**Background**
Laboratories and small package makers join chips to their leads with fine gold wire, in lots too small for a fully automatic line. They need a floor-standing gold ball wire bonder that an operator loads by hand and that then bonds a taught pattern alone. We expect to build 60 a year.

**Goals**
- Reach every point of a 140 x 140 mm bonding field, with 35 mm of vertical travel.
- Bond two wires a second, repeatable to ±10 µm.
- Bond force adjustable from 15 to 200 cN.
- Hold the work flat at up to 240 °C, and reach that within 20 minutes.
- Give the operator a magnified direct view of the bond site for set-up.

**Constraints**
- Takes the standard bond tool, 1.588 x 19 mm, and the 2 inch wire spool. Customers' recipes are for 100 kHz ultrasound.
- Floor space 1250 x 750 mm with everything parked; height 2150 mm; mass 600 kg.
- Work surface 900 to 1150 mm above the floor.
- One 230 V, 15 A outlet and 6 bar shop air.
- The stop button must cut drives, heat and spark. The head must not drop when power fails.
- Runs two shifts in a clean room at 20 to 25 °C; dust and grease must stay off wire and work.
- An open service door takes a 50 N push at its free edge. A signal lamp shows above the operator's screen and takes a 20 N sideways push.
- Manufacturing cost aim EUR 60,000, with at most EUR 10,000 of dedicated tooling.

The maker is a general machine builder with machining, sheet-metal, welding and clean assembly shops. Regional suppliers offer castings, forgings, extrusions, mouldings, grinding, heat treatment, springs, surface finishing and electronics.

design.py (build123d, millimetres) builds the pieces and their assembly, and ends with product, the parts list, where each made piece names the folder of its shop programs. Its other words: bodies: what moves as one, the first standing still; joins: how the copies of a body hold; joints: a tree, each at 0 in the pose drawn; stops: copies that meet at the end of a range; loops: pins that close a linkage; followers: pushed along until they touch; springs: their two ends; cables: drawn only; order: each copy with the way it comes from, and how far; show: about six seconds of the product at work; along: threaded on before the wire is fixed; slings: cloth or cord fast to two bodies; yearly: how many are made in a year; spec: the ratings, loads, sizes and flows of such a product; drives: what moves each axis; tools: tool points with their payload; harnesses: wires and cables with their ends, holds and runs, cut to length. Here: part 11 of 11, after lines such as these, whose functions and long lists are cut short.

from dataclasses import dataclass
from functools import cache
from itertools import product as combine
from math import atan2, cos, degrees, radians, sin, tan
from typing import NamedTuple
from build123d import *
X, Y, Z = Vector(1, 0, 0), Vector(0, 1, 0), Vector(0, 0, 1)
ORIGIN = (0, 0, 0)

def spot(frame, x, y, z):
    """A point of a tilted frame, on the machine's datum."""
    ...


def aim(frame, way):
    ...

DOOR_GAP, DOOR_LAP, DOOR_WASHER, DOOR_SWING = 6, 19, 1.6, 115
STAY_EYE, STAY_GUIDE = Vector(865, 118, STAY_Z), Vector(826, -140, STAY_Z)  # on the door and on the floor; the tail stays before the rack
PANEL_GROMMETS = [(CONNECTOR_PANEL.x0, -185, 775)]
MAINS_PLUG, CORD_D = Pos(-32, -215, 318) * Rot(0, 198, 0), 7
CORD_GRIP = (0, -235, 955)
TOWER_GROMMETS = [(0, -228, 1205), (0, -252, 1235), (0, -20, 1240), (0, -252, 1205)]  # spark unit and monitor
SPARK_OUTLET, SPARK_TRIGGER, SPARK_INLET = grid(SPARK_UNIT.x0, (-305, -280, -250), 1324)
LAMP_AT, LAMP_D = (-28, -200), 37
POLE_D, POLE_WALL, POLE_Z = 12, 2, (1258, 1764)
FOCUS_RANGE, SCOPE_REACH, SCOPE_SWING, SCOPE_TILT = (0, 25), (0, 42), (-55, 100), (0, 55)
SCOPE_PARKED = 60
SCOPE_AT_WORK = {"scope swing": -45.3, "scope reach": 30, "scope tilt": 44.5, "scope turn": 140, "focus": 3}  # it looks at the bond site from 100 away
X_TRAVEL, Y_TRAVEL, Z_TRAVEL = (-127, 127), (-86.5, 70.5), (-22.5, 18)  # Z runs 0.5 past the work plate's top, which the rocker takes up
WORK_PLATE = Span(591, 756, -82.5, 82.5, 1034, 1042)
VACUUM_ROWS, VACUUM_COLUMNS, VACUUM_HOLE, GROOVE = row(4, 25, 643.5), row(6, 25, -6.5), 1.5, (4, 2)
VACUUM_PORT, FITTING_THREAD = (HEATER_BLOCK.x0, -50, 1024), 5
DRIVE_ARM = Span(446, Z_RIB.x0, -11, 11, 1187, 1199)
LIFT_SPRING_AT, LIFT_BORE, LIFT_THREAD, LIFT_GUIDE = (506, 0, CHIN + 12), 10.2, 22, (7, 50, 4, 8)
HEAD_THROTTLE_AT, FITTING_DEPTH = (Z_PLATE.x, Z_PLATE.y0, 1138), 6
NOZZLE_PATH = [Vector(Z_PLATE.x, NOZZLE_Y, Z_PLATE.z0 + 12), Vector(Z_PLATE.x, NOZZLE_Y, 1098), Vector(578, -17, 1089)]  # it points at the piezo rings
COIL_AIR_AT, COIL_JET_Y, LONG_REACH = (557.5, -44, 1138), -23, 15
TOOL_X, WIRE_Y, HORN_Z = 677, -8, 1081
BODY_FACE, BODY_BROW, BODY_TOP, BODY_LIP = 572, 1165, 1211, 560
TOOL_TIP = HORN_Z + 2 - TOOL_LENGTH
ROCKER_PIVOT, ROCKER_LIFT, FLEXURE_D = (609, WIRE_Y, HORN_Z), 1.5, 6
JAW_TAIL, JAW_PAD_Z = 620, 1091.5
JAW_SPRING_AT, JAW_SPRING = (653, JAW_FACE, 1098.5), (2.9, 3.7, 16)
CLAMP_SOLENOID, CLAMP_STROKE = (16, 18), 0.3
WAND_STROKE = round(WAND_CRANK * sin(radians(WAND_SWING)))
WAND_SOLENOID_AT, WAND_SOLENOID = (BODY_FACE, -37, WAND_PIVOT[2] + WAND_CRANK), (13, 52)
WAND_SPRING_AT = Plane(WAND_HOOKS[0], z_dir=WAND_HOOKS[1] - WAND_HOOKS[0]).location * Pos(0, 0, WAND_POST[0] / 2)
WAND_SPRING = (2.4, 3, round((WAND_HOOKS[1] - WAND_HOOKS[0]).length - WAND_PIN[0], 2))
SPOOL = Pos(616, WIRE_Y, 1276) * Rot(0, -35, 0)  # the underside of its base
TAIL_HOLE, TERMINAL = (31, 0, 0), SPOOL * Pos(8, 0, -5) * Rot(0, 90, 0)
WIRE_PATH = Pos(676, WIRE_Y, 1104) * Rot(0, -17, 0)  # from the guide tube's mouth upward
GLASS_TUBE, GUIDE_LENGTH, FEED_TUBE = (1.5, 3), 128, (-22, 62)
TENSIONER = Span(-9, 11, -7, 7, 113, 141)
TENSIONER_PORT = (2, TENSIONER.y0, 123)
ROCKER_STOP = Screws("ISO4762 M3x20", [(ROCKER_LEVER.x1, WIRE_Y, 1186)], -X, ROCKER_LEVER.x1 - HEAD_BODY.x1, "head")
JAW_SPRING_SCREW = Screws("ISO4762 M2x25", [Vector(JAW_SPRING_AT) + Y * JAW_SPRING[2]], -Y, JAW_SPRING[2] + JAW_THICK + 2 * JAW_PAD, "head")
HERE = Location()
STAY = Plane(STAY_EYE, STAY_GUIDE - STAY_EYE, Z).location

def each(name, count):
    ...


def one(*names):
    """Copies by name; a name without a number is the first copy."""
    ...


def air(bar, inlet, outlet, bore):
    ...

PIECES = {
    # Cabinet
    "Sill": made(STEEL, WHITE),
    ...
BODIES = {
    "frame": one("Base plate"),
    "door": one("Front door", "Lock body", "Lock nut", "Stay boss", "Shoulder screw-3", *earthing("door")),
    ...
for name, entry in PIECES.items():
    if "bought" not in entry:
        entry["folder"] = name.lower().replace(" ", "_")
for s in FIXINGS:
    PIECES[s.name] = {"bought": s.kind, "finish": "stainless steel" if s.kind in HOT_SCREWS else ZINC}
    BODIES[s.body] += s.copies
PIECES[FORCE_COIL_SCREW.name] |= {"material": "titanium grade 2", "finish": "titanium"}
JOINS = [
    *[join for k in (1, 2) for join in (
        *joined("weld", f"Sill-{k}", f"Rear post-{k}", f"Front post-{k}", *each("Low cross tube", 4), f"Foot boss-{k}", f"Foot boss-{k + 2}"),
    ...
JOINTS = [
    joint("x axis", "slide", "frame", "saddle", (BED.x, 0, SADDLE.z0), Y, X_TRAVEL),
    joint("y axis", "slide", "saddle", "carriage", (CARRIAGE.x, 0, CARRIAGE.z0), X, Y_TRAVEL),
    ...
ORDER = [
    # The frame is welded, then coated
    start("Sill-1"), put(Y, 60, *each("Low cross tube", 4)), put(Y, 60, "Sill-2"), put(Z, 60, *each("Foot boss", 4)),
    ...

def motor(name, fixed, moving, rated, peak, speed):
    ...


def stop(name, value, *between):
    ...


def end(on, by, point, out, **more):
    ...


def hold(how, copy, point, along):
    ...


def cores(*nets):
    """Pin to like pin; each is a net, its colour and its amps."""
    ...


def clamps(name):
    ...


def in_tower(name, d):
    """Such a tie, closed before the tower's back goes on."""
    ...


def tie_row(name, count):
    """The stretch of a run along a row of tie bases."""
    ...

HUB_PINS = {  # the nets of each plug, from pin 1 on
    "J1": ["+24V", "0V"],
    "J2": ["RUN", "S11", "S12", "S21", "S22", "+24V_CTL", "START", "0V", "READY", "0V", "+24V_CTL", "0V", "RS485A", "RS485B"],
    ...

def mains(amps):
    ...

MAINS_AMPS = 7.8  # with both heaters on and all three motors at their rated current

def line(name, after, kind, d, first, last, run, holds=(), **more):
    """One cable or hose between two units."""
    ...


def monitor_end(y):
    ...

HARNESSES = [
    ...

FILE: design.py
    line("Signal lamp", "@connector panel", "4x0.5 grey cable", 6, end("Lamp base", "mould", (*LAMP_AT, POLE_Z[1]), -Z), clamps("field lamp"),  # on terminals in the base
         [1205, [*LAMP_AT, 1500], [*LAMP_AT, POLE_Z[0]], [-41, -200, 1126], [-42, -196, 934], [-36, -188, 815], list(PANEL_GROMMETS[0]), [120, -205, 760]],
         cores=cores(*zip(HUB_PINS["J3"], ("green", "yellow", "red", "black"), (0.05, 0.05, 0.05, 0.15)))),
    line("Monitor mains", "Monitor", "3x0.75 black cable", 6, monitor_end(-48), clamps("field monitor"),
         [545, [40, -50, 1368], [-22, -34, 1310], [-24, -22, 1258], list(TOWER_GROMMETS[2]), [60, -70, 1225], *tie_row("leg", 2), 375, [94, -188, 925], [94, -188, 850], [170, -170, 760]],
         {f"leg {k}": in_tower(f"monitor leg {k}", 6) for k in (1, 2)}, cores=mains(0.2)),
    line("Spark mains", "Monitor", "3x0.75 black cable", 6, end("Spark inlet", "mould", Vector(SPARK_INLET) + Vector(-44, 0, -6), -Z), clamps("field spark"),
         [300, [-32, -236, 1240], list(TOWER_GROMMETS[0]), [80, -228, 1175], *tie_row("leg", 2), 380, [101, -201, 925], [100, -200, 850], [175, -160, 770]],
         {f"leg {k}": in_tower(f"spark leg {k}", 6) for k in (1, 2)}, cores=mains(0.2)),
    line("Mains cord", "Monitor", "3x1.5 black cable", CORD_D, end("Mains plug", "mould", MAINS_PLUG.position, aim(MAINS_PLUG, -Z), drawn="Mains plug-1"), clamps("field cord"),
         [662, [-38, -220, 510], [-44, -226, 632], [-24, -235, 900], "grip", 400, [60, -215, 960], [84, -203, 920], [86, -200, 850], [165, -188, 760]],
         {"grip": hold("by", "Cord grip", Vector(CORD_GRIP) + X * 5, X)}, cores=mains(MAINS_AMPS)),
]
GOLD_WIRE = [  # body, place, point and way: from the spool up over the feed tube, and down to the tool
    ("head", SPOOL, (25.5, 0, 30), X + Z), ("head", SPOOL, (14, 0, 80), -X), ("head", SPOOL, (0, 0, FEED_TUBE[1]), -Z), ("head", SPOOL, (0, 0, FEED_TUBE[0]), -Z),
    ("head", WIRE_PATH, (0, 0, TENSIONER.z1), -Z), ("head", WIRE_PATH, ORIGIN, -Z), ("head", HERE, (TOOL_X, WIRE_Y, JAW_PAD_Z), -Z), ("rocker", HERE, (TOOL_X, WIRE_Y, TOOL_TIP), -Z)]
WIRE_TAIL = [("head", SPOOL, (25.5, 0, 16), X), ("head", SPOOL, (TAIL_HOLE[0], 0, 10), -Z), ("head", SPOOL, TAIL_HOLE, -Z), ("head", TERMINAL, (-2, 0, 20), -Z)]

product = {
    "name": "Gold ball wire bonder",
    "yearly": 60,
    "pieces": PIECES,
    "bodies": BODIES,
    "joins": JOINS,
    "joints": JOINTS,
    "stops": [
        *[stop("x axis", limit, f"Stop block-{3 + k}", f"Buffer-{1 + 2 * k}") for k, limit in enumerate(X_TRAVEL)],
        *[stop("y axis", limit, "Carriage", f"Buffer-{5 + 2 * k}") for k, limit in enumerate(Y_TRAVEL)],
        *[stop("z axis", limit, "Drive arm", f"Stop pad-{k}") for k, limit in enumerate(Z_TRAVEL, 1)],
        *[stop("scope swing", limit, "Post bracket", "Swing pin-1") for limit in SCOPE_SWING],
        *[stop("scope reach", limit, "Scope arm", "Arm key") for limit in SCOPE_REACH],
        *[stop("scope tilt", limit, "Focus drive", "Tilt pin") for limit in SCOPE_TILT],
        stop("door", 0, "Front door", "Lock keeper"),
        stop("door", DOOR_SWING, "Door stay", "Shoulder screw-4"),
        stop("rocker", 0, "Rocker", *ROCKER_STOP.copies),
        stop("rocker", ROCKER_LIFT, "Rocker", "Nut M3-3"),
    ],
    "loops": [{"between": ["wand plunger", "wand"], "type": "slot", "at": [TOOL_X, *WAND_SOLENOID_AT[1:]], "axis": [0, 1, 0], "along": [0, 0, 1]},
              {"between": ["door stay", "frame"], "type": "slot", "at": list(STAY_GUIDE), "axis": list(Z), "along": list(aim(STAY, X))}],
    "followers": [{"joint": "wire clamp", "between": one("Jaw insulator", "Clamp plunger"), "toward": -1}],
    "springs": [{"copy": "Jaw spring-1", "from": ["jaw", list(JAW_SPRING_AT)], "to": ["head", list(JAW_SPRING_SCREW.seats[0])]},
                {"copy": "Lift spring-1", "from": ["carriage", list(LIFT_SPRING_AT)], "to": ["head", [*LIFT_SPRING_AT[:2], DRIVE_ARM.z0]]},
                {"copy": "Wand spring-1", "from": ["head", list(WAND_SPRING_AT.position)], "to": ["wand", list(spot(WAND_SPRING_AT, 0, 0, WAND_SPRING[2]))]}],
    # The bellows are pleated cloth that folds between two bodies; they are counted with the saddle
    "slings": [*[[copy, "frame", "saddle"] for copy in each("X bellows", 2)], *[[copy, "saddle", "carriage"] for copy in one("Rear bellows", "Front bellows")]],
    "drives": [
        motor("x axis", "X magnets", "X coil", 210, 450, 500),
        motor("y axis", "Y magnets", "Y coil", 120, 240, 500),
        motor("z axis", "Z magnet", "Z motor coil", 48, 114, 300),  # the magnetic counterbalance and the lift spring raise the head when the power is off
        motor("rocker", "Force magnet", "Force coil", 0.19, 0.5, 200),  # 2.9 N on a lever of 66
        motor("clamp push", "Clamp solenoid", "Clamp plunger", 3, 6, 100),
        motor("wand stroke", "Wand solenoid", "Wand plunger", 1.1, 3, 200),  # 0 is fired; without current the spring holds it at the stroke's other end
    ],
    "tools": [{"on": "Capillary-1", "at": [TOOL_X, WIRE_Y, TOOL_TIP], "payload_kg": 0.25},
              {"on": "Work plate-1", "at": [WORK_PLATE.x, 0, WORK_PLATE.z1], "payload_kg": 1}],
    # Supplies:  230 V 7.8 A from the cord, through main switch, filter, breaker D10 and transformer to three breakers (Mains).
    #            The transformer's 2500 VA (10.9 A) cover the 2315 W of all rating plates, and the D10 keeps it from overload.
    # C8:        through the contactor to the 48 V supply, the spark unit (Spark mains) and the heat relay, which feeds both cartridge heaters
    #            through the cut-out (Heater feed, Heater). The heat controller reads the thermocouple and works the relay (Heat command).
    # C4:        computer, ultrasonic generator, light source (Unit mains) and monitor (Monitor mains). The C2 feeds the 24 V supply.
    # 48 V:      servo drives 1, 2, 3 (Drive power, Drive bus) for the X, Y and Z motors; their encoders and limit marks go to the computer (Head).
    # 24 V:      distribution board with four fuses: switchgear (Control), fans (Connector panel), valves (Signals), signal lamp and console board
    #            (Console feed), and the computer's outputs, which pass it on to the head board (Head).
    # Head:      its board drives force coil and both solenoids and reads the wand sensor (Bond head); it drives the camera's LED and passes on the probe (Head sensors).
    #            Z goes down only while the wand sensor reports the wand parked.
    # Stop:      the stop switch and the line link open the safety relay, whose contactor cuts the 48 V supply, the heaters and the spark unit.
    # Guards:    the locked door opens only on cased units; the switchgear lies behind screwed panels. Head and hot plate stand open, for loading by hand.
    # Spark:     2 kV to the wand and back from the wire clamp, on 5 kV wire from plug to lug (Spark). Between sparks a relay in the unit turns the return
    #            over to its wire contact check, which reports to the computer (Video and trigger).
    # Others:    transducer on coax, camera, light guide and three air hoses (Head).
    "cables": [{"d": 0.025, "finish": "brass", "through": [[body, list(spot(place, *point)), list(aim(place, way))] for body, place, point, way in wire]}
               for wire in (GOLD_WIRE, WIRE_TAIL)],
    "harnesses": HARNESSES,
    "order": ORDER,

    "show": [
        {"move": {"scope swing": SCOPE_PARKED, "wand stroke": WAND_STROKE}, "seconds": 0.6},
        {"move": {"x axis": 50, "y axis": -50, "z axis": 12, "clamp push": CLAMP_STROKE}, "seconds": 0.7},
        {"move": {"z axis": Z_TRAVEL[0], "rocker": 0.43}, "seconds": 0.5},
        {"move": {"z axis": -10, "rocker": 0}, "seconds": 0.3},
        {"move": {"x axis": 42, "y axis": -44}, "seconds": 0.3},
        {"move": {"z axis": Z_TRAVEL[0], "rocker": 0.43}, "seconds": 0.3},
        {"move": {"z axis": 12, "rocker": 0, "clamp push": 0}, "seconds": 0.5},
        {"move": {"wand stroke": 0}, "seconds": 0.2},
        {"move": {"wand stroke": WAND_STROKE}, "seconds": 0.2},
        {"move": {"x axis": -35, "y axis": 55}, "seconds": 0.9},
        {"move": {"x axis": 0, "y axis": 0, "z axis": 0, **SCOPE_AT_WORK, "scope swing": SCOPE_PARKED}, "seconds": 0.9},
        {"move": SCOPE_AT_WORK, "seconds": 1},
    ],
    "spec": {
        "size": [1130, 660, 1930], "grams": 516000,
        "volts": 230, "watts": 1800, "bar": 6, "range_c": [20, 270],
        "hot": dict.fromkeys(each("Cartridge heater", 2), 300) | dict.fromkeys(each("Thin cartridge heater", 2), 20),  # nothing feeds the parked pair
        "flows": [air(1, Vector(HEAD_THROTTLE_AT) + Y * (FITTING_DEPTH + 1), NOZZLE_PATH[2] + (NOZZLE_PATH[1] - NOZZLE_PATH[2]).normalized(), 1.5),  # cools the transducer
                  air(1, Vector(COIL_AIR_AT) + Y * (FITTING_DEPTH + 1), (BODY_FACE - 1, COIL_JET_Y, COIL_AIR_AT[2]), 1.5),  # cools the force coil
                  air(0.5, spot(WIRE_PATH, TENSIONER_PORT[0], -1, TENSIONER_PORT[2]), spot(WIRE_PATH, 0, 0, TENSIONER.z1 - 1), 1.2),  # draws the wire taut; the ring jet has the area of a bore of 1.8
                  air(-0.8, (VACUUM_ROWS[-1], VACUUM_COLUMNS[0], WORK_PLATE.z1 - 1), Vector(VACUUM_PORT) + X * (FITTING_DEPTH + 1), 1)],  # holds the work
        "mates": [["Horn-1", "bond horn", [TOOL_X, WIRE_Y, HORN_Z - 2.2], [0, 0, -1]], ["Capillary-1", "bond tool"]],
    },
}
